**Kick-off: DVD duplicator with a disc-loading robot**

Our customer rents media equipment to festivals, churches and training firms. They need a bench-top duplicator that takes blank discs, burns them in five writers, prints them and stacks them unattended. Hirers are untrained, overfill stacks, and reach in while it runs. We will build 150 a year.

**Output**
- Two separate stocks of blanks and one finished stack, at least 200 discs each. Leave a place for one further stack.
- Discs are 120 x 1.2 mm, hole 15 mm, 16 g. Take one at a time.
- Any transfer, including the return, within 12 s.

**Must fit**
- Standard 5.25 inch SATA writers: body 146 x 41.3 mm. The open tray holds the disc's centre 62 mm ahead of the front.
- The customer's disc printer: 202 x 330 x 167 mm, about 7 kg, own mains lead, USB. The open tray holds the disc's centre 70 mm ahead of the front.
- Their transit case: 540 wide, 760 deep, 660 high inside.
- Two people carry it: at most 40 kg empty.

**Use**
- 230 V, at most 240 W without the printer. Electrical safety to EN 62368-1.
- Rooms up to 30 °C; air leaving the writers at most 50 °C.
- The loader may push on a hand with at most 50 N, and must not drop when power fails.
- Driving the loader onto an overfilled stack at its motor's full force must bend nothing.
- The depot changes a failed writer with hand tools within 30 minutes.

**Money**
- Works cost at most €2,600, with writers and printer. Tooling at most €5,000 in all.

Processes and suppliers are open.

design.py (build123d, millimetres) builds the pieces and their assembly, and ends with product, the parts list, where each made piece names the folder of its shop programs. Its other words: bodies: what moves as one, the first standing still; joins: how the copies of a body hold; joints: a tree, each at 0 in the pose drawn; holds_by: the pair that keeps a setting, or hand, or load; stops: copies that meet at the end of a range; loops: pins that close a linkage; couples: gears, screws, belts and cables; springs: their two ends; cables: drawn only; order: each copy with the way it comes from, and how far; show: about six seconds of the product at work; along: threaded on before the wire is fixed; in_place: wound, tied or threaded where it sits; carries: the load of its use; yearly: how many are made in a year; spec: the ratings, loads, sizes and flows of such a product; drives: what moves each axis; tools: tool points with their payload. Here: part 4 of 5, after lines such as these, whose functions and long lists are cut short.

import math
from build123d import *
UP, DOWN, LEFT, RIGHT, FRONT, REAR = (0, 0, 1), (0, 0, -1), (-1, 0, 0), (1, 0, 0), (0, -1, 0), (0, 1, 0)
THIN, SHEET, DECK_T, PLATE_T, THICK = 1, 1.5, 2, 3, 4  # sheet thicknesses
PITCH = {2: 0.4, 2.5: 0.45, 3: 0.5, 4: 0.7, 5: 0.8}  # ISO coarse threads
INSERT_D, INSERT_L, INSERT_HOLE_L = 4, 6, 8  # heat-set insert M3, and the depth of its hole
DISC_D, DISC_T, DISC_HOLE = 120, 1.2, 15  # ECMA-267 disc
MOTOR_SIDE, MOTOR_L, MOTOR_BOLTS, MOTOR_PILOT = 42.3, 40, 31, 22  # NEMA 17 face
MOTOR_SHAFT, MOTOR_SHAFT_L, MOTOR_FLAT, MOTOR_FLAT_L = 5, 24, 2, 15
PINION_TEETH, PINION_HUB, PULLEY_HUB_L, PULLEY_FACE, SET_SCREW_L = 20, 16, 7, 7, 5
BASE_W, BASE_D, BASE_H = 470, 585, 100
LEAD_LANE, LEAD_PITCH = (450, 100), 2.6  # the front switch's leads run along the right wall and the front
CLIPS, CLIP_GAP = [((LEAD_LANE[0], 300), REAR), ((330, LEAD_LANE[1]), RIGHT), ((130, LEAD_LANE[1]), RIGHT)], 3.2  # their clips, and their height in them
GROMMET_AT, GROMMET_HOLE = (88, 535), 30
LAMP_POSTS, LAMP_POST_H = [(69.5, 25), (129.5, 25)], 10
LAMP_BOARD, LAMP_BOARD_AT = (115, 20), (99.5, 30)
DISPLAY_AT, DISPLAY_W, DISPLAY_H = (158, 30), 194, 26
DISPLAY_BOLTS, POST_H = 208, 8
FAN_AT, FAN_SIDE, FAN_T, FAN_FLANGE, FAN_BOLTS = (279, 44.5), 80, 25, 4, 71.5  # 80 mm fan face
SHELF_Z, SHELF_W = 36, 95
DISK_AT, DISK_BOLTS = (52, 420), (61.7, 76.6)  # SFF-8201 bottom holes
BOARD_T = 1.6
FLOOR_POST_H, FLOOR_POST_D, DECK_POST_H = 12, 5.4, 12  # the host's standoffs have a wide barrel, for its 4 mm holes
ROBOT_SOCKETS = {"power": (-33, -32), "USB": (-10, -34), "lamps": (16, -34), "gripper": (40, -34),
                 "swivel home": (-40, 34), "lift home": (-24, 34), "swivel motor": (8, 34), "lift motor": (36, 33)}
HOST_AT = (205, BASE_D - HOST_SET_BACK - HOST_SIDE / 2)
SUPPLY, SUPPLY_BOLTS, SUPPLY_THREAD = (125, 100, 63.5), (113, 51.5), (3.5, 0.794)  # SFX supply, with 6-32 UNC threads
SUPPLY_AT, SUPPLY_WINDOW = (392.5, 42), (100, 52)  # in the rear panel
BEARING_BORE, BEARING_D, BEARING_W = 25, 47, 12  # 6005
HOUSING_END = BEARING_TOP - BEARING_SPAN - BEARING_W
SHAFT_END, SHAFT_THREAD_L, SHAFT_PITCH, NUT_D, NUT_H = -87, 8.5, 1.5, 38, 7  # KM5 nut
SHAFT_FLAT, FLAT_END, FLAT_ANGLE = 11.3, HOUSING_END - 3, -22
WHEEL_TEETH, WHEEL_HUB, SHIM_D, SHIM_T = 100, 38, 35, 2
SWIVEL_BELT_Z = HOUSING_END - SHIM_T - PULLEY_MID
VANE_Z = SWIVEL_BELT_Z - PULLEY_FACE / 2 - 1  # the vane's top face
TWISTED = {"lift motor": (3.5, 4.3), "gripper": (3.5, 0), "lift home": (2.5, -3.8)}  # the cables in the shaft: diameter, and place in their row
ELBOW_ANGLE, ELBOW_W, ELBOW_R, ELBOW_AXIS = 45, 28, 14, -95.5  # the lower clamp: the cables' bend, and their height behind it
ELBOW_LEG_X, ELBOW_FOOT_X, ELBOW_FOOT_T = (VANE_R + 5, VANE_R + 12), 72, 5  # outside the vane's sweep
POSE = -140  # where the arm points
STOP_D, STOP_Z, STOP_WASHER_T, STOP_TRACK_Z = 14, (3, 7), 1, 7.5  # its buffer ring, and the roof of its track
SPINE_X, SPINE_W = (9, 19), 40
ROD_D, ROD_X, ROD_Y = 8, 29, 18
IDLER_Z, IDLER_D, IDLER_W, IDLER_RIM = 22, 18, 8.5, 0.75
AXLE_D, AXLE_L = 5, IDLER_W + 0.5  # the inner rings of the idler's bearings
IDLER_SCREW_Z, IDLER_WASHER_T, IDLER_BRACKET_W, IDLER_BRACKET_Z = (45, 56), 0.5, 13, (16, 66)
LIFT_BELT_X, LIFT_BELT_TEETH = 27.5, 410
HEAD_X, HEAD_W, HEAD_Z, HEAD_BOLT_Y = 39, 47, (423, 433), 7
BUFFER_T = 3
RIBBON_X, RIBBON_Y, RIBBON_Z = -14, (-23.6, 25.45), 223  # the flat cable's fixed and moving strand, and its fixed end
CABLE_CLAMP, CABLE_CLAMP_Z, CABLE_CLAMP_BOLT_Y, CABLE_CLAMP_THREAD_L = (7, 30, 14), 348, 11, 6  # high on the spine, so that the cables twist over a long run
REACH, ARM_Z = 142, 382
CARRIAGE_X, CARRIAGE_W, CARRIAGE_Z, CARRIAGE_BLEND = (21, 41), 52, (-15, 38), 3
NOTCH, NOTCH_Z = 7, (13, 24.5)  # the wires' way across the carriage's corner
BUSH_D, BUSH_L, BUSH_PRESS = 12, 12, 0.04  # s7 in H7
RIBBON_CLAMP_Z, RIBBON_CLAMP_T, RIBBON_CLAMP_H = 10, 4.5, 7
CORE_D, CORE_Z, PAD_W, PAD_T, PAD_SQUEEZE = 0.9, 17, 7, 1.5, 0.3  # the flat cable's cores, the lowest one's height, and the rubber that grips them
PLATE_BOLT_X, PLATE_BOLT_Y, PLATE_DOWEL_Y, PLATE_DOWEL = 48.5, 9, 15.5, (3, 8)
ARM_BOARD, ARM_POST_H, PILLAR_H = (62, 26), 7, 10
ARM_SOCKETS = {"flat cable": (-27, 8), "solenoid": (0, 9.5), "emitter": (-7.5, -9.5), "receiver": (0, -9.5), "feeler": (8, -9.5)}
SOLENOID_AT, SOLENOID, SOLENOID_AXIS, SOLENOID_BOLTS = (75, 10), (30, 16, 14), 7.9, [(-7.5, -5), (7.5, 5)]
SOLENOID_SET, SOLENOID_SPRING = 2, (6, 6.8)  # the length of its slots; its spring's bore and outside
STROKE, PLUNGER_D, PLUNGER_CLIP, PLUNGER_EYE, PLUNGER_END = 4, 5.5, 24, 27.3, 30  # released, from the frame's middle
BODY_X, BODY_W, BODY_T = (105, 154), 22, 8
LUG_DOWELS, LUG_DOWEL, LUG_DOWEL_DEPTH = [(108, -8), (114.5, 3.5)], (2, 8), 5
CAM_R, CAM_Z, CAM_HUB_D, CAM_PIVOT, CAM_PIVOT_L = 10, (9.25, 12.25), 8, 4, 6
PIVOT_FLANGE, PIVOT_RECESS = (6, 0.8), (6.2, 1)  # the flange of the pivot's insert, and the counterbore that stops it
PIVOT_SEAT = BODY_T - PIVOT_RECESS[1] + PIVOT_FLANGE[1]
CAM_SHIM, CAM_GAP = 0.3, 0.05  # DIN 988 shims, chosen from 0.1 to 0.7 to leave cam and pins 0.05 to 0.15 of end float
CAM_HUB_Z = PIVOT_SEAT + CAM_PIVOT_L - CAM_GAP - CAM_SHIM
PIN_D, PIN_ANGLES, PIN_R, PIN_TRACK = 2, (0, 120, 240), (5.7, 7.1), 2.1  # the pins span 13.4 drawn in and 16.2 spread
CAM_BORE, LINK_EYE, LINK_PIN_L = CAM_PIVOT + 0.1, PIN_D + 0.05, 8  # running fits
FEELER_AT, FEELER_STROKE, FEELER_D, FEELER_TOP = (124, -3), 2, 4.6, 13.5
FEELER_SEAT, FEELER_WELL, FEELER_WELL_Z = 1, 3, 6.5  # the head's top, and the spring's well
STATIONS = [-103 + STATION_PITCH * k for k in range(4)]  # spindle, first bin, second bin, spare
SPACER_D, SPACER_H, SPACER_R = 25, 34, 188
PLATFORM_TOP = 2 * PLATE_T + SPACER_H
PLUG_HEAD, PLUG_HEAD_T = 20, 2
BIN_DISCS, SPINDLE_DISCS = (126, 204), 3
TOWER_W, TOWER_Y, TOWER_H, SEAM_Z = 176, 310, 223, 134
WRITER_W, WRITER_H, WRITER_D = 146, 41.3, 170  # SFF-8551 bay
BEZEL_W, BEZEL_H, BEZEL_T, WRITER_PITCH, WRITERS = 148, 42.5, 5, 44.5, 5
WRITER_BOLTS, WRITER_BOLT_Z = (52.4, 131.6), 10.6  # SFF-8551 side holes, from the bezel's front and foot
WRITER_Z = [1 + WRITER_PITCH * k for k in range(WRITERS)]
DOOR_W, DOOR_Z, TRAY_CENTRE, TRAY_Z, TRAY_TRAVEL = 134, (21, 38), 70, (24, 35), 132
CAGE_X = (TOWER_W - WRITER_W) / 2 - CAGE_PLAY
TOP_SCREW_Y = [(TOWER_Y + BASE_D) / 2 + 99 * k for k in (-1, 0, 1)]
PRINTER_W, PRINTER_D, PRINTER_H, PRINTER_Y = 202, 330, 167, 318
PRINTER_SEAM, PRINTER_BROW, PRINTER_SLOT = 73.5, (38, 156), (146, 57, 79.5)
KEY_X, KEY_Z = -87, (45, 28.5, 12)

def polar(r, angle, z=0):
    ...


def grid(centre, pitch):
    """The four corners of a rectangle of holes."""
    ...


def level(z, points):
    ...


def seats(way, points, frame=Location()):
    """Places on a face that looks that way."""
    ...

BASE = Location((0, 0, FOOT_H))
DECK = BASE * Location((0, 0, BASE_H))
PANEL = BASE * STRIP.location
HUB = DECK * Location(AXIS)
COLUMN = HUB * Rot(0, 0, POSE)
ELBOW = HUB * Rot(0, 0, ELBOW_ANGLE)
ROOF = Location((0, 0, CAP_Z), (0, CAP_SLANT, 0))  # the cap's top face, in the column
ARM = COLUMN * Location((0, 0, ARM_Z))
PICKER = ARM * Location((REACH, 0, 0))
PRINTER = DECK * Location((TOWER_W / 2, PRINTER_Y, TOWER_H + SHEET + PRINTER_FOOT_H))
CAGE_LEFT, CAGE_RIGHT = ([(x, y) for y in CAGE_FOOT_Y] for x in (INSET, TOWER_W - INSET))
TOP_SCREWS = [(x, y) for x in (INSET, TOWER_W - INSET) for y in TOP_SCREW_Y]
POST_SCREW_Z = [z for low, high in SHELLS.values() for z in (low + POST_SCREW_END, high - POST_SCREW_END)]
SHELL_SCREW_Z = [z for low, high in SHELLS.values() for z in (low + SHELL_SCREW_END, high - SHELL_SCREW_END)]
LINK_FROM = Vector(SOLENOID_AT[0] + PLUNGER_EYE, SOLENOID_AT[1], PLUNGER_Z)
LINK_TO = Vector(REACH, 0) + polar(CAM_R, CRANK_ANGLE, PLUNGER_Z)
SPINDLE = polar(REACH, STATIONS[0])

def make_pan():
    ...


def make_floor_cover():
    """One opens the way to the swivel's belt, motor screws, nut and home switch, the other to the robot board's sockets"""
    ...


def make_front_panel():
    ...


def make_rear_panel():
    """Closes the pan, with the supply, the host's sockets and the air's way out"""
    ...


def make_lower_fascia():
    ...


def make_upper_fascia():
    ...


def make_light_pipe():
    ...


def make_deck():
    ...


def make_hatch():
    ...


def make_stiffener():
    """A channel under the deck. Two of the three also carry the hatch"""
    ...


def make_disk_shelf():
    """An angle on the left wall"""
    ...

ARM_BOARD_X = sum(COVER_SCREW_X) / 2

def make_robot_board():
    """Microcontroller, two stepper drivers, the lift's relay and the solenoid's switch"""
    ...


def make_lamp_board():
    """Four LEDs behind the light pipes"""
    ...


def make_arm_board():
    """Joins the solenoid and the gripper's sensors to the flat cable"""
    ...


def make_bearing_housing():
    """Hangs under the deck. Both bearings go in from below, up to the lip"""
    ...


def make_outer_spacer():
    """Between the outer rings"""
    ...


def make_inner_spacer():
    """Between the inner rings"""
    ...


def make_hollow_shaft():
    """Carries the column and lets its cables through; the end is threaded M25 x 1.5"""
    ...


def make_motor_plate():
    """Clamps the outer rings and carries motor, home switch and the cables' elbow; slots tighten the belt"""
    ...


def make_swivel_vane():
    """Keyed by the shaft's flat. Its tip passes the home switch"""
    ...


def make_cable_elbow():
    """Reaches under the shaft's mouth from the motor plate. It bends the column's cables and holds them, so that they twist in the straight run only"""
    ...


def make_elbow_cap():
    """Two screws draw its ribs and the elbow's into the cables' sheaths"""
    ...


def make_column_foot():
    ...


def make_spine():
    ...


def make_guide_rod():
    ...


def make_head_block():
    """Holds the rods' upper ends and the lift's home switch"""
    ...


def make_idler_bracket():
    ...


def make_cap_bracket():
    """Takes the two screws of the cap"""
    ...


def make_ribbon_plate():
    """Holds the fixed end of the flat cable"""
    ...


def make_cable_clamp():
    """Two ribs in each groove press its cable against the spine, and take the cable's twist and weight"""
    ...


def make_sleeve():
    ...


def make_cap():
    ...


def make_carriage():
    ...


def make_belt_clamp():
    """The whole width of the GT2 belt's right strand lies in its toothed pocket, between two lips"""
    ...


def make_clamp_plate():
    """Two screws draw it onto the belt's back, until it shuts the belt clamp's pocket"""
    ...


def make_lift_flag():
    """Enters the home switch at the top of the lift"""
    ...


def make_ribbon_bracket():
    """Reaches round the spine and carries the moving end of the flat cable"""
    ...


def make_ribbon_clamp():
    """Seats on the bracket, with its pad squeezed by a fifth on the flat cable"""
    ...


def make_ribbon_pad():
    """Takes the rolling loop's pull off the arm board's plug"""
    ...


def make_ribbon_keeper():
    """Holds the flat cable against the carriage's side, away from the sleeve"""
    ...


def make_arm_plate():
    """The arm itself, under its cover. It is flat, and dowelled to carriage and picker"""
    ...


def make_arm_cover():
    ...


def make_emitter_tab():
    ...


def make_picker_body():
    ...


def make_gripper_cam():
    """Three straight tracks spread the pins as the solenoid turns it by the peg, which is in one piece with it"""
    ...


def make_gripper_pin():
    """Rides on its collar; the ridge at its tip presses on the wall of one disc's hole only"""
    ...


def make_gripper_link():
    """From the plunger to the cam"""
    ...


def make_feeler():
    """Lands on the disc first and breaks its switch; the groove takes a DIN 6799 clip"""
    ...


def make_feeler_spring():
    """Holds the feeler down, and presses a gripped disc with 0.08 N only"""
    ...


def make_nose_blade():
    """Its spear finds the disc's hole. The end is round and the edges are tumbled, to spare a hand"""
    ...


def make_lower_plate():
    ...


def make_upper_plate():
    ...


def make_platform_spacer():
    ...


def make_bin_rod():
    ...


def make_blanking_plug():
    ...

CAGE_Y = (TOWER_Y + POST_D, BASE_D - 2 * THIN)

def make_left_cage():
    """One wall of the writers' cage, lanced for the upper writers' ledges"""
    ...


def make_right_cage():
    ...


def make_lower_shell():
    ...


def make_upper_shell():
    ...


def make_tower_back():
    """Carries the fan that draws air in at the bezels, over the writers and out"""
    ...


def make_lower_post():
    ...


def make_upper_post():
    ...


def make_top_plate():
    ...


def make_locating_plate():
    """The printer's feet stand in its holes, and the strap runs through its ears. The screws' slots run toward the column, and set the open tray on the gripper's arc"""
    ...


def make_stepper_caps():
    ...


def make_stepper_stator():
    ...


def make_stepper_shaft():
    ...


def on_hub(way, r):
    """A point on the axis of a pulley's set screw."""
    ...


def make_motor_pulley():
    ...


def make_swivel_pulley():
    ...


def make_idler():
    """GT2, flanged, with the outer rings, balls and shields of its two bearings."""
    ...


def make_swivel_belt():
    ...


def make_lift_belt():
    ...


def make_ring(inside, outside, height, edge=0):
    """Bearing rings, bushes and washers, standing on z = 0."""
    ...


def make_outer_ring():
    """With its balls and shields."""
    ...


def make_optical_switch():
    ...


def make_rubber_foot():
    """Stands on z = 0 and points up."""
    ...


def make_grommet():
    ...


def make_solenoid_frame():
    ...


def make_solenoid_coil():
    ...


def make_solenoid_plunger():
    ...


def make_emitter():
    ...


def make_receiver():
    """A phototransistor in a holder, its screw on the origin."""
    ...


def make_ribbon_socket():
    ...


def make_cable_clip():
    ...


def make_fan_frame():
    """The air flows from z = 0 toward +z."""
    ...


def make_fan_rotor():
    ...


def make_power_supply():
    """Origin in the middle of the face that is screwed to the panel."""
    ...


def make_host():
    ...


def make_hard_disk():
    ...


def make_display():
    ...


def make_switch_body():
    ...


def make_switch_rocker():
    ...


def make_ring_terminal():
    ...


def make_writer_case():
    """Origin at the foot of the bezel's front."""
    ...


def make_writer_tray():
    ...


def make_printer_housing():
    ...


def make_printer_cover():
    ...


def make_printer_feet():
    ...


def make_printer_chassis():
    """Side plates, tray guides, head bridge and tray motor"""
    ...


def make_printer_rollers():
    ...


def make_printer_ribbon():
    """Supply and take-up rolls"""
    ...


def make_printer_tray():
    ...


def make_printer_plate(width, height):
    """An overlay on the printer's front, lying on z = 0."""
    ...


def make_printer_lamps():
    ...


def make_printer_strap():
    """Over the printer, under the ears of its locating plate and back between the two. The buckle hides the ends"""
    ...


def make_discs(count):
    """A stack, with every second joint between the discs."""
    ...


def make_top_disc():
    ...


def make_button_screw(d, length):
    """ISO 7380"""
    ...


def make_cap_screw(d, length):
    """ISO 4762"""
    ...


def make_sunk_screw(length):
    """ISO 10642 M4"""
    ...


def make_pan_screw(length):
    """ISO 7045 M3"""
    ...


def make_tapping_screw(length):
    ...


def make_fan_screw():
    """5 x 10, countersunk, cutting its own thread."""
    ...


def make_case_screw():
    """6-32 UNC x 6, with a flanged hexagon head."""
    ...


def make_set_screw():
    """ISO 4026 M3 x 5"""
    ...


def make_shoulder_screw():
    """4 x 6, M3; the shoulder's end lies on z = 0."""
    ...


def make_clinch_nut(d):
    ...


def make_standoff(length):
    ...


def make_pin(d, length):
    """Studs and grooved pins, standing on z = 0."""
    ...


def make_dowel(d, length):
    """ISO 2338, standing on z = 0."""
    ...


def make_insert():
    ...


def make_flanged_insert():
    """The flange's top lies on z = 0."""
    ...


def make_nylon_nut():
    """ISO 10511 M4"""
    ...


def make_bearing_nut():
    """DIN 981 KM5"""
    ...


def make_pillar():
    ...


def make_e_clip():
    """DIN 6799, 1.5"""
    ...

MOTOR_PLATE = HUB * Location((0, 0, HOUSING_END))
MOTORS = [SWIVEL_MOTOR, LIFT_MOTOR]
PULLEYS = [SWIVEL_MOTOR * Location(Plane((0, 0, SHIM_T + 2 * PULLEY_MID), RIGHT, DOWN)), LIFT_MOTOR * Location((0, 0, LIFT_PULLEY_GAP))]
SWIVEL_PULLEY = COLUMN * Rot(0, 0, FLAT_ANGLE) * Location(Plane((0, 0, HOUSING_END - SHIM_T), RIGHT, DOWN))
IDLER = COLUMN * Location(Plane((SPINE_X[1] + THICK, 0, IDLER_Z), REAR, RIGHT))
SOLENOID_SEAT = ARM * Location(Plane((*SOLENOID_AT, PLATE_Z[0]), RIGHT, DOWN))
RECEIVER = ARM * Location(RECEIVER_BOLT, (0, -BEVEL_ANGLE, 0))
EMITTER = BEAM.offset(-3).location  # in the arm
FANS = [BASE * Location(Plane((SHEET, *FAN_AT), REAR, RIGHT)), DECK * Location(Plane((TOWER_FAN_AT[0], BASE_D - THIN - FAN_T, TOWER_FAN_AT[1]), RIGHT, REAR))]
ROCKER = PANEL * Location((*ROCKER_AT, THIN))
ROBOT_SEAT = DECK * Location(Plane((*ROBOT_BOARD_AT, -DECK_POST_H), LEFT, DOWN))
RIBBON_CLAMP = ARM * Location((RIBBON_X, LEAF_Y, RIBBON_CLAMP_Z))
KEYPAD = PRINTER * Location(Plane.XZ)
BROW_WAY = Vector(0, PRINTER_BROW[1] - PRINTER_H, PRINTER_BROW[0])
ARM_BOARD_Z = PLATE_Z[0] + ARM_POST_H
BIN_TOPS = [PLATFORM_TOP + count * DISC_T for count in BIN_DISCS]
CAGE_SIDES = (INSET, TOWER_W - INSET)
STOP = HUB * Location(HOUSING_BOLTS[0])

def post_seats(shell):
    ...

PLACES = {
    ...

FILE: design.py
    "Top disc": [HUB * Location(polar(REACH, angle, z - DISC_T)) for angle, z in zip(STATIONS[1:], BIN_TOPS)],
    # tower
    "Cage nut": [seat for x in CAGE_SIDES for seat in seats(DOWN, [(x, y, TOWER_H - THIN) for y in TOP_SCREW_Y], DECK) + seats(FRONT, [(x, CAGE_Y[1] - THIN, z) for z in SHELL_SCREW_Z], DECK)],
    "Cage screw": seats(UP, level(THIN, CAGE_LEFT + CAGE_RIGHT), DECK),
    "Lower post": post_seats("lower"),
    "Upper post": post_seats("upper"),
    "Lower shell": post_seats("lower"),
    "Upper shell": post_seats("upper"),
    "Post screw": seats(REAR, [(x, CAGE_Y[0] + THIN, z) for x in CAGE_SIDES for z in POST_SCREW_Z], DECK),
    "Writer": [DECK * Location((TOWER_W / 2, TOWER_Y, z)) for z in WRITER_Z],
    "Writer screw": [seat for way, x in ((LEFT, CAGE_X - THIN), (RIGHT, TOWER_W - CAGE_X + THIN)) for seat in seats(way, [(x, TOWER_Y + y, z + WRITER_BOLT_Z) for y in WRITER_BOLTS for z in WRITER_Z], DECK)],
    "Shell screw": seats(REAR, [(x, BASE_D, z) for x in CAGE_SIDES for z in SHELL_SCREW_Z], DECK),
    "Top plate screw": seats(UP, level(TOWER_H + SHEET + PLATE_T, TOP_SCREWS), DECK),
}

if __name__ == "__main__":
    m3x5, m3x6, m3x8, m3x10 = (make_button_screw(3, length) for length in (5, 6, 8, 10))
    m2x6, sunk_12, nylon_nut = make_cap_screw(2, 6), make_sunk_screw(12), make_nylon_nut()
    nut_3, fan_frame, fan_rotor = make_clinch_nut(3), make_fan_frame(), make_fan_rotor()
    foot, foot_screw, foot_nut = make_rubber_foot(), make_button_screw(5, 8), make_clinch_nut(5)
    caps, stator, motor_shaft, motor_pulley = make_stepper_caps(), make_stepper_stator(), make_stepper_shaft(), make_motor_pulley()
    writer_case, writer_tray, bin_rod, key = make_writer_case(), make_writer_tray(), make_bin_rod(), make_printer_plate(14, 13)
    assembly = Compound(children=[
        BASE * make_pan(),  # Pan-1
        *[p * nut_3 for p in PLACES["Rim nut"]],  # Rim nut
        *[p * foot_nut for p in PLACES["Foot nut"]],  # Foot nut
        *[p * foot for p in PLACES["Foot"]],  # Foot
        *[p * foot_screw for p in PLACES["Foot screw"]],  # Foot screw
        *[p * make_ring(3, FLOOR_POST_D, FLOOR_POST_H) for p in PLACES["Floor standoff"]],  # Floor standoff
        *[p * nut_3 for p in PLACES["Floor nut"]],  # Floor nut
        *[p * make_floor_cover() for p in PLACES["Floor cover"]],  # Floor cover
        *[p * m3x6 for p in PLACES["Floor screw"]],  # Floor screw
        *[p * make_cable_clip() for p in PLACES["Cable clip"]],  # Cable clip
        BASE * Location((*HOST_AT, FLOOR_POST_H)) * make_host(),  # Host-1
        *[p * m3x6 for p in PLACES["Board screw"]],  # Board screw
        *[p * make_pin(4, 12) for p in PLACES["Earth stud"]],  # Earth stud
        *[p * make_ring_terminal() for p in PLACES["Earth terminal"]],  # Earth terminal
        *[p * nylon_nut for p in PLACES["Earth nut"]],  # Earth nut
        *[p * fan_frame for p in FANS],  # Fan frame
        *[p * fan_rotor for p in FANS],  # Fan rotor
        *[p * make_fan_screw() for p in PLACES["Fan screw"]],  # Fan screw
        BASE * make_disk_shelf(),  # Disk shelf-1
        *[p * nut_3 for p in PLACES["Shelf nut"]],  # Shelf nut
        BASE * Location((*DISK_AT, SHELF_Z + SHEET)) * make_hard_disk(),  # Hard disk-1
        *[p * m3x5 for p in PLACES["Disk screw"]],  # Disk screw
        *[p * m3x6 for p in PLACES["Wall screw"]],  # Wall screw
        BASE * make_front_panel(),  # Front panel-1
        *[p * nut_3 for p in PLACES["Front nut"]],  # Front nut
        *[p * make_standoff(POST_H) for p in PLACES["Display standoff"]],  # Display standoff
        *[p * make_standoff(LAMP_POST_H) for p in PLACES["Lamp standoff"]],  # Lamp standoff
        BASE * make_lower_fascia(),  # Lower fascia-1
        PANEL * make_upper_fascia(),  # Upper fascia-1
        *[p * make_light_pipe() for p in PLACES["Light pipe"]],  # Light pipe
        PANEL * Location((*LAMP_BOARD_AT, -LAMP_POST_H - BOARD_T)) * make_lamp_board(),  # Lamp board-1
        *[p * m3x6 for p in PLACES["Lamp screw"]],  # Lamp screw
        BASE * Location((DISPLAY_AT[0], 0, DISPLAY_AT[1])) * make_display(),  # Display-1
        *[p * m3x6 for p in PLACES["Display screw"]],  # Display screw
        ROCKER * make_switch_body(),  # Switch body-1
        ROCKER * make_switch_rocker(),  # Switch rocker-1
        BASE * make_rear_panel(),  # Rear panel-1
        *[p * nut_3 for p in PLACES["Rear nut"]],  # Rear nut
        BASE * Location((SUPPLY_AT[0], BASE_D - SHEET, SUPPLY_AT[1])) * make_power_supply(),  # Power supply-1
        *[p * make_case_screw() for p in PLACES["Supply screw"]],  # Supply screw
        *[p * m3x6 for p in PLACES["Panel screw"]],  # Panel screw
        DECK * make_deck(),  # Deck-1
        *[p * make_stiffener() for p in PLACES["Stiffener"]],  # Stiffener
        *[p * nut_3 for p in PLACES["Hatch nut"]],  # Hatch nut
        *[p * nut_3 for p in PLACES["Deck nut"]],  # Deck nut
        *[p * make_clinch_nut(4) for p in PLACES["Platform nut"]],  # Platform nut
        DECK * Location(GROMMET_AT) * make_grommet(),  # Grommet-1
        *[p * make_standoff(DECK_POST_H) for p in PLACES["Deck standoff"]],  # Deck standoff
        ROBOT_SEAT * make_robot_board(),  # Robot board-1
        *[p * make_pan_screw(6) for p in PLACES["Deck screw"]],  # Deck screw
        DECK * make_hatch(),  # Hatch-1
        *[p * m3x6 for p in PLACES["Hatch screw"]],  # Hatch screw

        HUB * make_bearing_housing(),  # Bearing housing-1
        *[p * make_button_screw(5, 10) for p in PLACES["Housing screw"]],  # Housing screw
        *[p * make_ring(5.3, 10, STOP_WASHER_T) for p in PLACES["Stop washer"]],  # Stop washer
        STOP * Location((0, 0, 2 * STOP_WASHER_T)) * make_cap_screw(5, 12),  # Stop screw-1
        STOP * Location((0, 0, STOP_Z[0])) * make_ring(8.3, STOP_D, STOP_Z[1] - STOP_Z[0]),  # Swivel buffer-1
        *[p * make_outer_ring() for p in PLACES["Bearing ring"]],  # Outer ring
        *[p * make_ring(BEARING_BORE, 32, BEARING_W, 0.3) for p in PLACES["Bearing ring"]],  # Inner ring
        HUB * Location((0, 0, HOUSING_END + BEARING_W)) * make_outer_spacer(),  # Outer spacer-1
        HUB * Location((0, 0, HOUSING_END + BEARING_W)) * make_inner_spacer(),  # Inner spacer-1
        MOTOR_PLATE * make_motor_plate(),  # Motor plate-1
        *[p * make_button_screw(4, 10) for p in PLACES["Motor plate screw"]],  # Motor plate screw
        *[p * caps for p in MOTORS],  # Motor caps
        *[p * stator for p in MOTORS],  # Motor stator
        *[p * motor_shaft for p in MOTORS],  # Motor shaft
        *[p * motor_pulley for p in PULLEYS],  # Motor pulley
        *[p * make_set_screw() for p in PLACES["Set screw"]],  # Set screw
        *[p * m3x6 for p in PLACES["Swivel motor screw"]],  # Swivel motor screw
        *[p * make_optical_switch() for p in PLACES["Optical switch"]],  # Optical switch

        *[p * make_cap_screw(2, 5) for p in PLACES["Swivel switch screw"]],  # Swivel switch screw
        COLUMN * make_hollow_shaft(),  # Hollow shaft-1
        COLUMN * Location((0, 0, HOUSING_END - SHIM_T)) * make_ring(BEARING_BORE + 0.1, SHIM_D, SHIM_T),  # Support ring-1
        SWIVEL_PULLEY * make_swivel_pulley(),  # Swivel pulley-1
        COLUMN * Location((0, 0, VANE_Z), (0, 0, FLAT_ANGLE)) * make_swivel_vane(),  # Swivel vane-1
        COLUMN * Location((0, 0, VANE_Z - THIN), (180, 0, 0)) * make_bearing_nut(),  # Lock nut-1
        HUB * Location((0, 0, SWIVEL_BELT_Z), (0, 0, 90)) * make_swivel_belt(),  # Swivel belt-1
        ELBOW * make_cable_elbow(),  # Cable elbow-1
        *[p * make_insert() for p in PLACES["Elbow insert"]],  # Elbow insert
        *[p * m3x8 for p in PLACES["Elbow screw"]],  # Elbow screw
        ELBOW * make_elbow_cap(),  # Elbow cap-1
        *[p * m3x8 for p in PLACES["Elbow cap screw"]],  # Elbow cap screw

        COLUMN * make_column_foot(),  # Column foot-1
        *[p * sunk_12 for p in PLACES["Shaft screw"]],  # Shaft screw
        COLUMN * make_spine(),  # Spine-1
        *[p * make_sunk_screw(16) for p in PLACES["Spine screw"]],  # Spine screw
        *[p * make_guide_rod() for p in PLACES["Guide rod"]],  # Guide rod
        *[p * sunk_12 for p in PLACES["Rod screw"]],  # Rod screw
        *[p * make_ring(ROD_D - 0.2, 14, BUFFER_T) for p in PLACES["Lift buffer"]],  # Lift buffer
        *[p * make_cap_screw(3, 10) for p in PLACES["Lift motor screw"]],  # Lift motor screw
        COLUMN * make_idler_bracket(),  # Idler bracket-1
        *[p * make_ring(3.2, 7, IDLER_WASHER_T) for p in PLACES["Idler bracket washer"]],  # Idler bracket washer
        *[p * make_cap_screw(3, 12) for p in PLACES["Idler bracket screw"]],  # Idler bracket screw
        IDLER * Location((0, 0, (AXLE_L - IDLER_W) / 2)) * make_idler(),  # Idler-1
        IDLER * make_ring(3.05, AXLE_D, AXLE_L),  # Idler axle-1
        IDLER * Location((0, 0, AXLE_L)) * make_button_screw(3, 12),  # Idler screw-1
        COLUMN * Location(Plane((LIFT_BELT_X, 0, IDLER_Z), UP, RIGHT)) * make_lift_belt(),  # Lift belt-1
        COLUMN * make_head_block(),  # Head block-1
        *[p * make_cap_screw(4, 25) for p in PLACES["Head screw"]],  # Head screw
        *[p * m2x6 for p in PLACES["Lift switch screw"]],  # Lift switch screw
        COLUMN * make_cap_bracket(),  # Cap bracket-1
        *[p * m3x8 for p in PLACES["Cap bracket screw"]],  # Cap bracket screw
        *[p * nut_3 for p in PLACES["Cap nut"]],  # Cap nut
        COLUMN * make_ribbon_plate(),  # Ribbon plate-1
        *[p * nut_3 for p in PLACES["Ribbon nut"]],  # Ribbon nut
        *[p * m3x6 for p in PLACES["Ribbon plate screw"]],  # Ribbon plate screw
        COLUMN * Location((RIBBON_X, -SPINE_W / 2 - SHEET, RIBBON_Z)) * make_ribbon_socket(),  # Ribbon socket-1
        *[p * m3x6 for p in PLACES["Ribbon socket screw"]],  # Ribbon socket screw
        COLUMN * make_cable_clamp(),  # Cable clamp-1
        *[p * make_button_screw(3, 12) for p in PLACES["Cable clamp screw"]],  # Cable clamp screw
        COLUMN * make_sleeve(),  # Sleeve-1
        COLUMN * ROOF * make_cap(),  # Cap-1
        *[p * m3x6 for p in PLACES["Cap screw"]],  # Cap screw

        ARM * make_carriage(),  # Carriage-1
        *[p * make_ring(ROD_D + 0.02, BUSH_D + BUSH_PRESS, BUSH_L, 0.4) for p in PLACES["Bush"]],  # Bush
        ARM * make_belt_clamp(),  # Belt clamp-1
        ARM * make_clamp_plate(),  # Clamp plate-1
        *[p * make_cap_screw(2, 12) for p in PLACES["Clamp plate screw"]],  # Clamp plate screw
        *[p * make_cap_screw(3, 10) for p in PLACES["Belt clamp screw"]],  # Belt clamp screw
        ARM * make_lift_flag(),  # Lift flag-1
        ARM * make_ribbon_bracket(),  # Ribbon bracket-1
        *[p * m3x6 for p in PLACES["Wing screw"]],  # Wing screw
        RIBBON_CLAMP * make_ribbon_clamp(),  # Ribbon clamp-1
        RIBBON_CLAMP * make_ribbon_pad(),  # Ribbon pad-1
        *[p * m3x8 for p in PLACES["Ribbon clamp screw"]],  # Ribbon clamp screw
        ARM * make_ribbon_keeper(),  # Ribbon keeper-1
        *[p * m3x8 for p in PLACES["Keeper screw"]],  # Keeper screw
        ARM * make_arm_plate(),  # Arm plate-1
        *[p * make_cap_screw(4, 12) for p in PLACES["Arm screw"]],  # Arm screw
        *[p * make_dowel(*PLATE_DOWEL) for p in PLACES["Arm dowel"]],  # Arm dowel
        *[p * make_standoff(ARM_POST_H) for p in PLACES["Arm standoff"]],  # Arm standoff
        ARM * Location((ARM_BOARD_X, 0, ARM_BOARD_Z)) * make_arm_board(),  # Arm board-1
        *[p * make_pillar() for p in PLACES["Pillar"]],  # Pillar
        ARM * make_arm_cover(),  # Arm cover-1
        *[p * m3x6 for p in PLACES["Cover screw"]],  # Cover screw
        ARM * make_emitter_tab(),  # Emitter tab-1
        *[p * m3x6 for p in PLACES["Tab screw"]],  # Tab screw
        ARM * EMITTER * make_emitter(),  # Emitter-1
        SOLENOID_SEAT * make_solenoid_frame(),  # Solenoid frame-1
        SOLENOID_SEAT * make_solenoid_coil(),  # Solenoid coil-1
        SOLENOID_SEAT * make_solenoid_plunger(),  # Solenoid plunger-1
        SOLENOID_SEAT * Location((SOLENOID[0] / 2, 0, SOLENOID_AXIS), (0, 90, 0)) * make_ring(*SOLENOID_SPRING, PLUNGER_CLIP - SOLENOID[0] / 2),  # Solenoid spring-1
        *[p * m3x6 for p in PLACES["Solenoid screw"]],  # Solenoid screw
        ARM * Location(Plane(LINK_FROM, LINK_TO - LINK_FROM, UP)) * make_gripper_link(),  # Gripper link-1
        *[p * make_pin(PIN_D, LINK_PIN_L) for p in PLACES["Link pin"]],  # Link pin
        ARM * make_picker_body(),  # Picker body-1
        *[p * make_insert() for p in PLACES["Picker insert"]],  # Picker insert
        *[p * make_dowel(*LUG_DOWEL) for p in PLACES["Picker dowel"]],  # Picker dowel
        *[p * m3x10 for p in PLACES["Picker screw"]],  # Picker screw
        *[p * make_gripper_pin() for p in PLACES["Gripper pin"]],  # Gripper pin
        PICKER * make_gripper_cam(),  # Gripper cam-1
        PICKER * Location((0, 0, PIVOT_SEAT)) * make_flanged_insert(),  # Pivot insert-1
        PICKER * Location((0, 0, CAM_HUB_Z)) * make_ring(CAM_BORE, CAM_HUB_D, CAM_SHIM),  # Cam shim-1
        PICKER * Location((0, 0, PIVOT_SEAT)) * make_shoulder_screw(),  # Cam screw-1
        ARM * make_nose_blade(),  # Nose blade-1
        *[p * make_cap_screw(2.5, 8) for p in PLACES["Blade screw"]],  # Blade screw
        ARM * Location(FEELER_AT) * make_feeler(),  # Feeler-1
        ARM * Location((*FEELER_AT, FEELER_SEAT)) * make_feeler_spring(),  # Feeler spring-1
        ARM * Location((*FEELER_AT, BODY_T)) * make_e_clip(),  # Feeler clip-1
        *[p * m2x6 for p in PLACES["Feeler switch screw"]],  # Feeler switch screw
        RECEIVER * make_receiver(),  # Receiver-1
        RECEIVER * Location((-2, 0, 0), (0, -90, 0)) * m2x6,  # Receiver screw-1

        HUB * make_lower_plate(),  # Lower plate-1
        HUB * Location((0, 0, PLATE_T + SPACER_H)) * make_upper_plate(),  # Upper plate-1
        *[p * make_pin(5, 15) for p in PLACES["Rod stud"]],  # Rod stud
        *[p * make_platform_spacer() for p in PLACES["Platform spacer"]],  # Platform spacer
        *[p * sunk_12 for p in PLACES["Lower spacer screw"]],  # Lower spacer screw
        *[p * sunk_12 for p in PLACES["Upper spacer screw"]],  # Upper spacer screw
        *[p * make_button_screw(4, 10) for p in PLACES["Platform screw"]],  # Platform screw
        *[p * bin_rod for p in PLACES["Bin rod"]],  # Bin rod
        HUB * Location(SPINDLE) * Location((0, 0, PLATE_T)) * bin_rod,  # Output spindle-1
        *[p * make_blanking_plug() for p in PLACES["Blanking plug"]],  # Blanking plug
        HUB * Location(polar(REACH, STATIONS[1], PLATFORM_TOP)) * make_discs(BIN_DISCS[0] - 1),  # Blank CDs-1
        HUB * Location(polar(REACH, STATIONS[2], PLATFORM_TOP)) * make_discs(BIN_DISCS[1] - 1),  # Blank DVDs-1
        *[p * make_top_disc() for p in PLACES["Top disc"]],  # Top disc
        HUB * Location(polar(REACH, STATIONS[0], PLATFORM_TOP + PLUG_HEAD_T)) * make_discs(SPINDLE_DISCS),  # Finished discs-1

        DECK * make_left_cage(),  # Left cage-1
        DECK * make_right_cage(),  # Right cage-1
        *[p * nut_3 for p in PLACES["Cage nut"]],  # Cage nut
        *[p * m3x6 for p in PLACES["Cage screw"]],  # Cage screw
        *[p * make_lower_post() for p in PLACES["Lower post"]],  # Lower post
        *[p * make_upper_post() for p in PLACES["Upper post"]],  # Upper post
        *[p * make_tapping_screw(9.5) for p in PLACES["Post screw"]],  # Post screw
        *[p * writer_case for p in PLACES["Writer"]],  # Writer case
        *[p * writer_tray for p in PLACES["Writer"]],  # Writer tray
        *[p * m3x5 for p in PLACES["Writer screw"]],  # Writer screw
        *[p * make_lower_shell() for p in PLACES["Lower shell"]],  # Lower shell
        *[p * make_upper_shell() for p in PLACES["Upper shell"]],  # Upper shell
        DECK * make_tower_back(),  # Tower back-1
        *[p * m3x5 for p in PLACES["Shell screw"]],  # Shell screw
        DECK * Location((0, 0, TOWER_H)) * make_top_plate(),  # Top plate-1
        DECK * Location((0, 0, TOWER_H + SHEET)) * make_locating_plate(),  # Locating plate-1
        *[p * m3x8 for p in PLACES["Top plate screw"]],  # Top plate screw
        PRINTER * make_printer_housing(),  # Printer housing-1
        PRINTER * make_printer_cover(),  # Printer cover-1
        PRINTER * make_printer_feet(),  # Printer feet-1
        PRINTER * make_printer_chassis(),  # Printer chassis-1
        PRINTER * make_printer_rollers(),  # Printer rollers-1
        PRINTER * make_printer_ribbon(),  # Printer ribbon-1
        PRINTER * make_printer_tray(),  # Printer tray-1
        PRINTER * Location(Plane((0, PRINTER_BROW[0] / 2, (PRINTER_BROW[1] + PRINTER_H) / 2), RIGHT, BROW_WAY)) * make_printer_plate(PRINTER_W - 6, 36),  # Printer name plate-1
        KEYPAD * Location((0, 30)) * make_printer_plate(PRINTER_W - 6, 54),  # Printer front plate-1
        KEYPAD * Location((-54.5, 30, 0.5)) * make_printer_plate(86, 53),  # Printer keypad-1
        KEYPAD * Location((-39, 37, 1)) * make_printer_plate(40, 31),  # Printer screen-1
        KEYPAD * Location((KEY_X, KEY_Z[0], 1)) * key,  # Printer tray key-1
        KEYPAD * Location((KEY_X, KEY_Z[1], 1)) * key,  # Printer print key-1
        KEYPAD * Location((KEY_X, KEY_Z[2], 1)) * key,  # Printer start key-1
        KEYPAD * Location((KEY_X + 15, 1, 1)) * make_printer_lamps(),  # Printer lamps-1
        PRINTER * make_printer_strap(),  # Printer strap-1
    ])


# ================================================================ the product
COUNTS = {name: len(places) for name, places in PLACES.items()} | dict.fromkeys(("Motor caps", "Motor stator", "Motor shaft", "Motor pulley", "Outer ring", "Inner ring", "Fan frame", "Fan rotor"), 2)


def every(*names):
    """All copies of these pieces; a name that ends in a number is one copy."""
    return [copy for name in names for copy in ([name] if name[-1].isdigit() else [f"{name}-{k + 1}" for k in range(COUNTS.get(name, 1))])]


def at(frame, *point):
    return [round(v, 4) for v in (frame * Location(Vector(*point))).position]


def way(frame, direction):
    return [round(v, 6) for v in (frame * Location(direction)).position - frame.position]


def put(names, direction=None, travel=30, frame=BASE):
    return {"put": every(*names.split(", "))} | ({"from": way(frame, direction), "travel": travel} if direction else {})


def fasten(name, travel=20, only=None):
    """Screws, nuts and standoffs go in along their own axes: one step for each direction."""
    steps = {}
    for k in only or range(COUNTS[name]):
        direction = way(PLACES[name][k], UP if travel > 0 else DOWN)
        steps.setdefault(tuple(round(v, 3) + 0 for v in direction), {"put": [], "from": direction, "travel": abs(travel)})["put"].append(f"{name}-{k + 1}")
    return list(steps.values())


def group(name, *steps):
    return {"group": name, "steps": list(steps)}


def fit(name, direction, travel, frame=BASE):
    return {"put": ["@" + name], "from": way(frame, direction), "travel": travel}


def joined(how, host, *names):
    return [[copy, host, how] for copy in every(*names)]


def made(material, finish, *names):
    return {name: {"folder": name.lower().replace(" ", "_"), "material": material, "finish": finish} for name in names}


def standard(size, *names, finish="zinc steel"):
    return {name: {"bought": size, "finish": finish} for name in names}


def unit(sold_as, material, finish, grams, **more):
    return {"bought": sold_as, "material": material, "finish": finish, "grams": grams, **more}


def threads(d, depth, direction, points, pitch=None):
    """Tapped holes in a face that looks that way."""
    return [{"male": False, "d": d, "pitch": pitch or PITCH[d], "from": list(Vector(p)), "to": list(Vector(p) - Vector(direction) * depth)} for p in points]


def hub_threads(hub, hole):
    return [thread for way in (RIGHT, REAR) for thread in threads(3, (hub - hole) / 2, way, [on_hub(way, hub / 2)])]


def cable(d, colour, *runs):
    """Each run is a body, its frame and the corners of the cable's way. The corners are rounded: to a fourth number, or to 3.5 diameters."""
    corners = [(body, Vector(at(frame, *point[:3])), point[3] if point[3:] else 3.5 * d) for body, frame, *points in runs for point in points]
    legs = [b[1] - a[1] for a, b in zip(corners, corners[1:])]
    wanted = [0, *(corner[2] * math.tan(math.radians(a.get_angle(b)) / 2) for corner, a, b in zip(corners[1:], legs, legs[1:])), 0]
    share = [min(1, (leg.length - 0.3) / max(a + b, 0.01)) for leg, a, b in zip(legs, wanted, wanted[1:])]
    through = [(*corners[0][:2], legs[0])]
    for k, (body, corner, _) in enumerate(corners[1:-1], 1):
        back = wanted[k] * min(share[k - 1], share[k])
        through += [(body, corner - legs[k - 1].normalized() * back, legs[k - 1])] * (back > 0.1) + [(body, corner + legs[k].normalized() * back, legs[k])]
    through.append((*corners[-1][:2], legs[-1]))
    return {"d": d, "finish": colour + " plastic", "through": [[body, [round(v, 2) for v in point], [round(v, 3) for v in leg.normalized()]] for body, point, leg in through]}


def wire(d, colour, *corners):
    return cable(d, colour, ("base", BASE, *corners))


def from_supply(x, z, y):
    """Out of the supply's front, as far as that y."""
    return [(x, BASE_D - SHEET - SUPPLY[1], z), (x, y, z)]


def plug(name, z, shift=0):
    """From that height up into a socket of the robot board."""
    x, y, face = at(BASE.inverse() * ROBOT_SEAT, ROBOT_SOCKETS[name][0] + shift, ROBOT_SOCKETS[name][1], BOARD_T)
    return [(x, y, z), (x, y, face)]


def host_socket(x, y, z, top=10):
    """From a socket of the host up to that height."""
    return [(HOST_AT[0] + x, HOST_AT[1] + y, FLOOR_POST_H + top), (HOST_AT[0] + x, HOST_AT[1] + y, z)]


def earth_ring(k):
    """Into one of the ring terminals on the earth studs."""
    return [at(BASE.inverse() * PLACES["Earth terminal"][k], *point) for point in ((29, 0, 20), (29, 0, 2.2), (17, 0, 2.2))]


def switch_lead(k, colour):
    """From the supply over the floor, through the clips, to a tab of the front switch."""
    x, y, floor = LEAD_LANE[0] + LEAD_PITCH * k, LEAD_LANE[1] - LEAD_PITCH * k, SHEET + CLIP_GAP
    return wire(2.2, colour, *from_supply(x, 20, 465), (x, 440, floor), (x, y, floor, 12 + LEAD_PITCH * k), (70, y, floor),
                *[at(BASE.inverse() * ROCKER, 0, -5.5 * k, z) for z in (-62, -22)])


def riser(hole, low, high):
    """Up through the grommet."""
    return [(GROMMET_AT[0] + hole[0], GROMMET_AT[1] + hole[1], z) for z in (low, high)]


def to_writer(k, x, hole, z):
    """From that height up through the grommet to the back of the k-th writer."""
    height = BASE_H + WRITER_Z[k] + 25
    return [*riser(hole, z, height), (x, WRITER_BACK + 20, height), (x, WRITER_BACK, height)]


def through_shaft(name, colour, start, *end):
    """From those points, and the height that ends them, through the clamp on the spine, down the hollow shaft, round the elbow and on to the robot board."""
    d, y = TWISTED[name]
    x = SPINE_X[0] - d / 2
    return cable(d, colour, ("column", COLUMN, *start[:-1], (x, y, start[-1]), (x, y, CABLE_CLAMP_Z - 20), (0, y, 20)),
                 ("base", ELBOW, (0, -y, HOUSING_END), (0, -y, ELBOW_AXIS, ELBOW_R), (ELBOW_FOOT_X + 8, -y, ELBOW_AXIS)), ("base", BASE, *end))


def flat_core(k, colour):
    """One core of the flat cable: from the arm's board across the carriage's corner, through keeper and clamp, and round the rolling loop."""
    (fixed, moving), face, past = RIBBON_Y, CARRIAGE_X[1], CARRIAGE_W / 2 + 0.7
    y, x, z, r = ARM_SOCKETS["flat cable"][1] - 2.5 + k, RIBBON_X + 2.5 - k, CORE_Z + k, (moving - fixed) / 2
    loop = RIBBON_Z - 10 - r
    return cable(CORE_D, colour, ("arm", ARM, (ARM_BOARD_X - ARM_BOARD[0] / 2 + 1, y, ARM_WIRE_Z), (58.5, y + 5.5, ARM_WIRE_Z), (56, y + 7, z - 2), (47.5, 17.5, z - 2.5),
                                  (face + 2.5, 17.5, z - 2.5), (face - NOTCH + 0.3, past, z), (20, past, z), (10, moving, z), (x, moving, z), (x, moving, RIBBON_CLAMP_Z - RIBBON_CLAMP_H / 2)),
                 ("column", COLUMN, (x, moving, loop, r), (x, fixed, loop, r), (x, fixed, RIBBON_Z - 7)))


def arm_leads(name, colours, *start):
    """Leads side by side, from a part under the arm plate up through its notch to the arm's board."""
    x, side = ARM_BOARD_X + ARM_SOCKETS[name][0], math.copysign(1, ARM_SOCKETS[name][1])
    corners = [*start, (x, side * 18, 16), (x, side * 18, ARM_WIRE_Z), (x, side * (ARM_BOARD[1] / 2 - 1), ARM_WIRE_Z)]
    return [cable(0.8, colour, ("arm", ARM, *[(u + k - (len(colours) - 1) / 2, v, w) for u, v, w in corners])) for k, colour in enumerate(colours)]


STEPPER = "NEMA 17 stepper motor, 42 x 40, D shaft 5, 0.42 N m, 1.7 A"
SOLENOID_UNIT = "pull solenoid actuator 12 V, 5 W, frame 30 x 16 x 14, with its return spring"
WRITER = "DVD writer, 5.25 inch, SATA, 12 V and 5 V, 18 W, with its tray motor"
PRINTER_UNIT = "thermal disc printer 230 V 60 W, USB, with its tray motor"
FAN_UNIT = "axial fan 80 x 80 x 25, 12 V, 2 W, 64 m3/h"
IDLER_UNIT = "timing belt idler GT2, 20 teeth, 6 mm belt, on two ball bearings, bore 3"
ROCKER_UNIT = "round rocker switch for a 20 mm hole, 16 A, with a 12 V lamp"
BLACK, CREAM = "#202124 paint", "#f0ebdf paint"
FIRST_BIN, WRITER_STATION = STATIONS[1] - POSE, -46.8
ON_BIN, ON_TRAY = BIN_TOPS[0] - ARM_Z + 0.1, WRITER_Z[-1] + TRAY_Z[1] - ARM_Z + 2.2
FAN_LEAD = (FAN_SIDE / 2 - 4, -30)  # where the leads leave a fan, from its middle
IN_HOLE = 2.8  # the plunger's place when the pins meet the disc's hole
LIFT_LEAD_X, HOME_LEAD_Y = SPINE_X[0] + 4.5 - MOTOR_L, -HEAD_W / 2 - 1.3  # where the leads leave the lift's motor and home switch
WRITER_BACK, DISK_BACK, DISK_Z = TOWER_Y + BEZEL_T + WRITER_D, DISK_AT[1] + 50, SHELF_Z + SHEET + 5
ARM_WIRE_Z, EARTH_GREEN = ARM_BOARD_Z + BOARD_T + 0.6, "#7fae2a"

product = {
    "name": "DVD duplicator with a disc-loading robot",
    "yearly": 150,
    "pieces": {
        **made("steel DC01", BLACK, "Pan", "Front panel", "Rear panel", "Deck", "Hatch", "Stiffener", "Arm cover", "Lower shell", "Upper shell", "Tower back"),
        **made("steel DC01", "zinc steel", "Floor cover", "Disk shelf", "Swivel vane", "Idler bracket", "Cap bracket", "Ribbon plate", "Lift flag", "Ribbon bracket", "Emitter tab",
               "Clamp plate", "Left cage", "Right cage", "Top plate", "Locating plate"),
        **made("aluminium 5052-H32", "aluminium", "Lower fascia", "Upper fascia", "Motor plate", "Arm plate", "Lower plate", "Upper plate"),
        **made("aluminium 5052-H32", BLACK, "Cap"),
        **made("aluminium 6063-T6", BLACK, "Sleeve"),
        **made("aluminium 6061-T6", "#18181a anodised", "Column foot"),
        **made("aluminium 6061-T6", "aluminium", "Bearing housing", "Outer spacer", "Inner spacer", "Spine", "Head block", "Carriage", "Belt clamp", "Bin rod"),
        "Output spindle": {"folder": "bin_rod", "material": "aluminium 6061-T6", "finish": "aluminium"},
        "Hollow shaft": {"folder": "hollow_shaft", "material": "free-cutting steel 11SMnPb30", "finish": "steel",
                         "threads": [{"male": True, "d": BEARING_BORE, "pitch": SHAFT_PITCH, "from": [0, 0, SHAFT_END], "to": [0, 0, SHAFT_END + SHAFT_THREAD_L]}]},
        **made("stainless steel 303", "stainless steel", "Guide rod", "Gripper pin", "Feeler"),
        **made("stainless steel 304", "stainless steel", "Nose blade", "Gripper link"),
        **made("spring steel", "steel", "Feeler spring"),
        **made("acetal (POM)", "black plastic", "Picker body", "Platform spacer", "Blanking plug"),
        **made("acetal (POM)", "white plastic", "Gripper cam"),
        **made("ABS", "black plastic", "Lower post", "Upper post"),
        **made("PA12", "grey plastic", "Cable clamp", "Cable elbow", "Elbow cap", "Ribbon clamp", "Ribbon keeper"),
        **made("rubber EPDM", "black rubber", "Ribbon pad"),
        **made("acrylic", "#f1efd8 plastic", "Light pipe"),
        **made("FR4", "green", "Robot board", "Lamp board", "Arm board"),

        **standard("ISO7380 M3x5", "Disk screw", "Writer screw", "Shell screw"),
        **standard("ISO7380 M3x6", "Board screw", "Lamp screw", "Display screw", "Panel screw", "Floor screw", "Swivel motor screw", "Ribbon plate screw",
                   "Ribbon socket screw", "Wing screw", "Solenoid screw", "Tab screw", "Cage screw"),
        **standard("ISO7380 M3x6", "Wall screw", "Hatch screw", "Cap screw", "Cover screw", finish="blackened steel"),
        **standard("ISO7045 M3x6", "Deck screw", finish="blackened steel"),
        **standard("ISO7380 M3x8", "Cap bracket screw", "Top plate screw", "Elbow screw", "Elbow cap screw", "Ribbon clamp screw", "Keeper screw"),
        **standard("ISO7380 M3x10", "Picker screw"),
        **standard("ISO7380 M3x12", "Idler screw", "Cable clamp screw"),
        **standard("ISO7380 M4x10", "Motor plate screw", "Platform screw"),
        **standard("ISO7380 M5x8", "Foot screw"),
        **standard("ISO7380 M5x10", "Housing screw"),
        **standard("ISO4762 M2x5", "Swivel switch screw"),
        **standard("ISO4762 M2x6", "Lift switch screw", "Feeler switch screw", "Receiver screw"),
        **standard("ISO4762 M2x12", "Clamp plate screw"),
        **standard("ISO4762 M2.5x8", "Blade screw"),
        **standard("ISO4762 M3x10", "Lift motor screw", "Belt clamp screw"),
        **standard("ISO4762 M3x12", "Idler bracket screw"),
        **standard("ISO4762 M4x12", "Arm screw"),
        **standard("ISO4762 M4x25", "Head screw"),
        **standard("ISO4762 M5x12", "Stop screw"),
        **standard("ISO10642 M4x12", "Shaft screw", "Rod screw", "Lower spacer screw", "Upper spacer screw"),
        **standard("ISO10642 M4x16", "Spine screw"),
        **standard("ISO4026 M3x5", "Set screw", finish="blackened steel"),
        **standard("ISO10511 M4", "Earth nut"),
        **standard("ISO7089 M3", "Idler bracket washer"),
        **standard("ISO7089 M5", "Stop washer"),
        **standard("TAPPING 2.9x9.5", "Post screw"),
        **standard("ISO2338 2x8", "Picker dowel", finish="steel"),
        **standard("ISO2338 3x8", "Arm dowel", finish="steel"),
        **standard("INSERT M3x6", "Picker insert", "Elbow insert", finish="brass"),
        **standard("CLINCH M3", "Rim nut", "Floor nut", "Shelf nut", "Front nut", "Rear nut", "Hatch nut", "Deck nut", "Cap nut", "Ribbon nut", "Cage nut"),
        **standard("CLINCH M4", "Platform nut"),
        **standard("CLINCH M5", "Foot nut"),
        **standard("STANDOFF M3x7", "Arm standoff"),
        **standard("STANDOFF M3x8", "Display standoff"),
        **standard("STANDOFF M3x10", "Lamp standoff"),
        **standard("STANDOFF M3x12", "Deck standoff"),
        **standard("STUD M4x12", "Earth stud"),
        **standard("STUD M5x15", "Rod stud"),
        **standard("DIN6799 1.5", "Feeler clip", finish="blackened steel"),
        **standard("BEARING 6005", "Outer ring", "Inner ring", finish="steel"),
        "Fan screw": unit("self-tapping fan screw 5 x 10, countersunk", "steel", "blackened steel", 1.4, threads=[{"male": True, "d": 5, "pitch": -2, "from": [0, 0, -1], "to": [0, 0, -10]}]),
        "Supply screw": unit("computer case screw 6-32 UNC x 6, with a toothed flange", "steel", "zinc steel", 1.4,
                             threads=[{"male": True, "d": SUPPLY_THREAD[0], "pitch": SUPPLY_THREAD[1], "from": [0, 0, 0], "to": [0, 0, -6]}]),
        "Floor standoff": unit("self-clinching standoff M3 x 12, heavy wall, barrel 5.4, through thread", "steel", "zinc steel", 1.7, threads=threads(3, FLOOR_POST_H, DOWN, [(0, 0)])),
        "Pivot insert": unit("flanged heat-set insert M3, body 4 x 6, flange 6 x 0.8", "brass", "brass", 0.5, threads=threads(3, INSERT_L + PIVOT_FLANGE[1], UP, [(0, 0)])),
        "Cam shim": unit("shim ring 4 x 8 x 0.3, steel, DIN 988", "steel", "steel", 0.09),
        "Link pin": unit("grooved pin ISO 8745 2 x 8", "steel", "steel", 0.2),
        "Cam screw": unit("shoulder screw 4 x 6, M3, 12.9", "alloy steel 12.9", "blackened steel", 1.7, threads=[{"male": True, "d": 3, "pitch": 0.5, "from": [0, 0, 0], "to": [0, 0, -7]}]),
        "Pillar": unit("brass hexagon pillar M3 x 10, male and female", "brass", "brass", 2.2,
                       threads=[{"male": True, "d": 3, "pitch": 0.5, "from": [0, 0, 0], "to": [0, 0, -6]}, *threads(3, 6, UP, [(0, 0, PILLAR_H)])]),
        "Lock nut": unit("bearing lock nut KM5, DIN 981, M25x1.5, 38 x 7", "steel", "steel", 28, threads=threads(BEARING_BORE, NUT_H, DOWN, [(0, 0)], SHAFT_PITCH)),
        "Support ring": unit("support ring 25 x 35 x 2, steel, DIN 988", "steel", "steel", 7),
        "Bush": unit("sintered bronze bush 8 x 12 x 12", "sintered bronze", "bronze", 5),
        "Foot": unit("screw-on rubber foot, 25 across, 12 high, for M5", "rubber", "black rubber", 6),
        "Swivel buffer": unit("hard rubber buffer ring 8.3 x 14 x 4, 90 Shore A", "rubber", "black rubber", 0.5),
        "Lift buffer": unit("rubber washer 7.8 x 14 x 3", "rubber", "black rubber", 0.4),
        "Grommet": unit("snap-in grommet for a 30 mm hole in a 2 mm panel", "PA6", "black plastic", 2, flexible=True),
        "Cable clip": unit("self-adhesive cable clip 20 x 12", "PA6", "white plastic", 0.5),
        "Ribbon socket": unit("keyed flat cable connector, 6 ways, 2 A, with flange", "PA6", "white plastic", 1.5),
        "Earth terminal": unit("crimp ring terminal M4, 0.5-1.5 mm2", "copper, tinned", "tin", 0.6),

        "Motor caps": unit(STEPPER, "die-cast aluminium", "aluminium", 53, threads=threads(3, 4.5, UP, grid((0, 0), (MOTOR_BOLTS, MOTOR_BOLTS)))),
        "Motor stator": unit(STEPPER, "laminated steel", "black paint", 223),
        "Motor shaft": unit(STEPPER, "stainless steel 303", "steel", 4),
        "Motor pulley": unit("timing pulley GT2, 20 teeth, 6 mm belt, bore 5", "aluminium 6061", "aluminium", 6, threads=hub_threads(PINION_HUB, MOTOR_SHAFT)),
        "Swivel pulley": unit("timing pulley GT2, 100 teeth, 6 mm belt, bore 25", "aluminium 6061", "aluminium", 77, threads=hub_threads(WHEEL_HUB, BEARING_BORE)),
        "Idler": unit(IDLER_UNIT, "aluminium 6061", "#18181a anodised", 4),
        "Idler axle": unit(IDLER_UNIT, "bearing steel", "steel", 0.9),
        "Swivel belt": unit("timing belt round-tooth 2 mm, 6 wide, endless, 280 long, 140 teeth", "rubber", "black rubber", 2.1, flexible=True),
        "Lift belt": unit("timing belt round-tooth 2 mm, 6 wide, endless, 820 long, 410 teeth", "rubber", "#77756c rubber", 6.2, flexible=True),
        "Solenoid frame": unit(SOLENOID_UNIT, "zinc steel", "zinc steel", 10, threads=threads(3, 2.6, DOWN, SOLENOID_BOLTS)),
        "Solenoid coil": unit(SOLENOID_UNIT, "copper wire", "#c9b432 plastic", 14),
        "Solenoid plunger": unit(SOLENOID_UNIT, "nickel-plated steel", "steel", 6),
        "Solenoid spring": unit(SOLENOID_UNIT, "spring steel", "steel", 0.13, flexible=True),
        "Optical switch": unit("slotted optical switch, 3 mm slot, 5 V, with leads", "PC", "black plastic", 1),
        "Emitter": unit("infrared LED 3 mm, 940 nm, half angle 15, 20 mW/sr at 20 mA, 1.3 V, 0.03 W", "epoxy", "#1d2230 plastic", 0.1),
        "Receiver": unit("infrared phototransistor 3 mm with daylight filter, in a holder, half angle 20, 5 V, with leads", "PC", "black plastic", 0.4),
        "Fan frame": unit(FAN_UNIT, "PBT-GF30", "black plastic", 45),
        "Fan rotor": unit(FAN_UNIT, "PBT-GF30", "dark grey plastic", 30),
        "Power supply": unit("SFX computer power supply 230 V, 300 W, closed, with C14 inlet, switch, fuse, fan and leads; 2 x 12 V 14 A, 5 V 20 A", "steel", "zinc steel", 900,
                             threads=threads(SUPPLY_THREAD[0], 6, REAR, [(x, 0, z) for x, z in grid((0, 0), SUPPLY_BOLTS)], SUPPLY_THREAD[1])),
        "Switch body": unit(ROCKER_UNIT, "PA6", "black plastic", 4.6),
        "Switch rocker": unit(ROCKER_UNIT, "PC", "#e2361b plastic", 1.6),
        "Host": unit("industrial mini-ITX computer board with its shield, ATX plug and AT-mode jumper, 12 V and 5 V, 25 W, six SATA ports", "FR4", "#2c5a3a plastic", 450),
        "Hard disk": unit("hard disk 2.5 inch, SATA, 5 V 3 W", "aluminium", "aluminium", 110, threads=threads(3, 4, DOWN, grid((0, 0), DISK_BOLTS))),
        "Display": unit("LED text display 194 x 26, USB, 5 V 2 W", "PC", "#4b3f7d plastic", 90),

        "Writer case": unit(WRITER, "steel", "#18181a plastic", 640, threads=[t for side in (LEFT, RIGHT) for t in threads(3, 6, side, [(side[0] * WRITER_W / 2, y, WRITER_BOLT_Z) for y in WRITER_BOLTS])]),
        "Writer tray": unit(WRITER, "ABS", "#1f1f22 plastic", 60),
        "Printer housing": unit(PRINTER_UNIT, "steel", CREAM, 1100),
        "Printer cover": unit(PRINTER_UNIT, "steel", CREAM, 2200),
        "Printer feet": unit(PRINTER_UNIT, "rubber", "black rubber", 10),
        "Printer chassis": unit(PRINTER_UNIT, "steel", "#6f6a5c steel", 3000),
        "Printer rollers": unit(PRINTER_UNIT, "rubber", "black rubber", 40),
        "Printer ribbon": unit(PRINTER_UNIT, "PET", "black plastic", 250),
        "Printer tray": unit(PRINTER_UNIT, "aluminium", "black paint", 380),
        "Printer name plate": unit(PRINTER_UNIT, "PC", "#3d4149 plastic", 3),
        "Printer front plate": unit(PRINTER_UNIT, "PC", "#151515 plastic", 6),
        "Printer keypad": unit(PRINTER_UNIT, "PC", "#3a70c8 plastic", 3),
        "Printer screen": unit(PRINTER_UNIT, "PC", "#7db9dc plastic", 1),
        "Printer tray key": unit(PRINTER_UNIT, "PC", "#2fb383 plastic", 0.1),
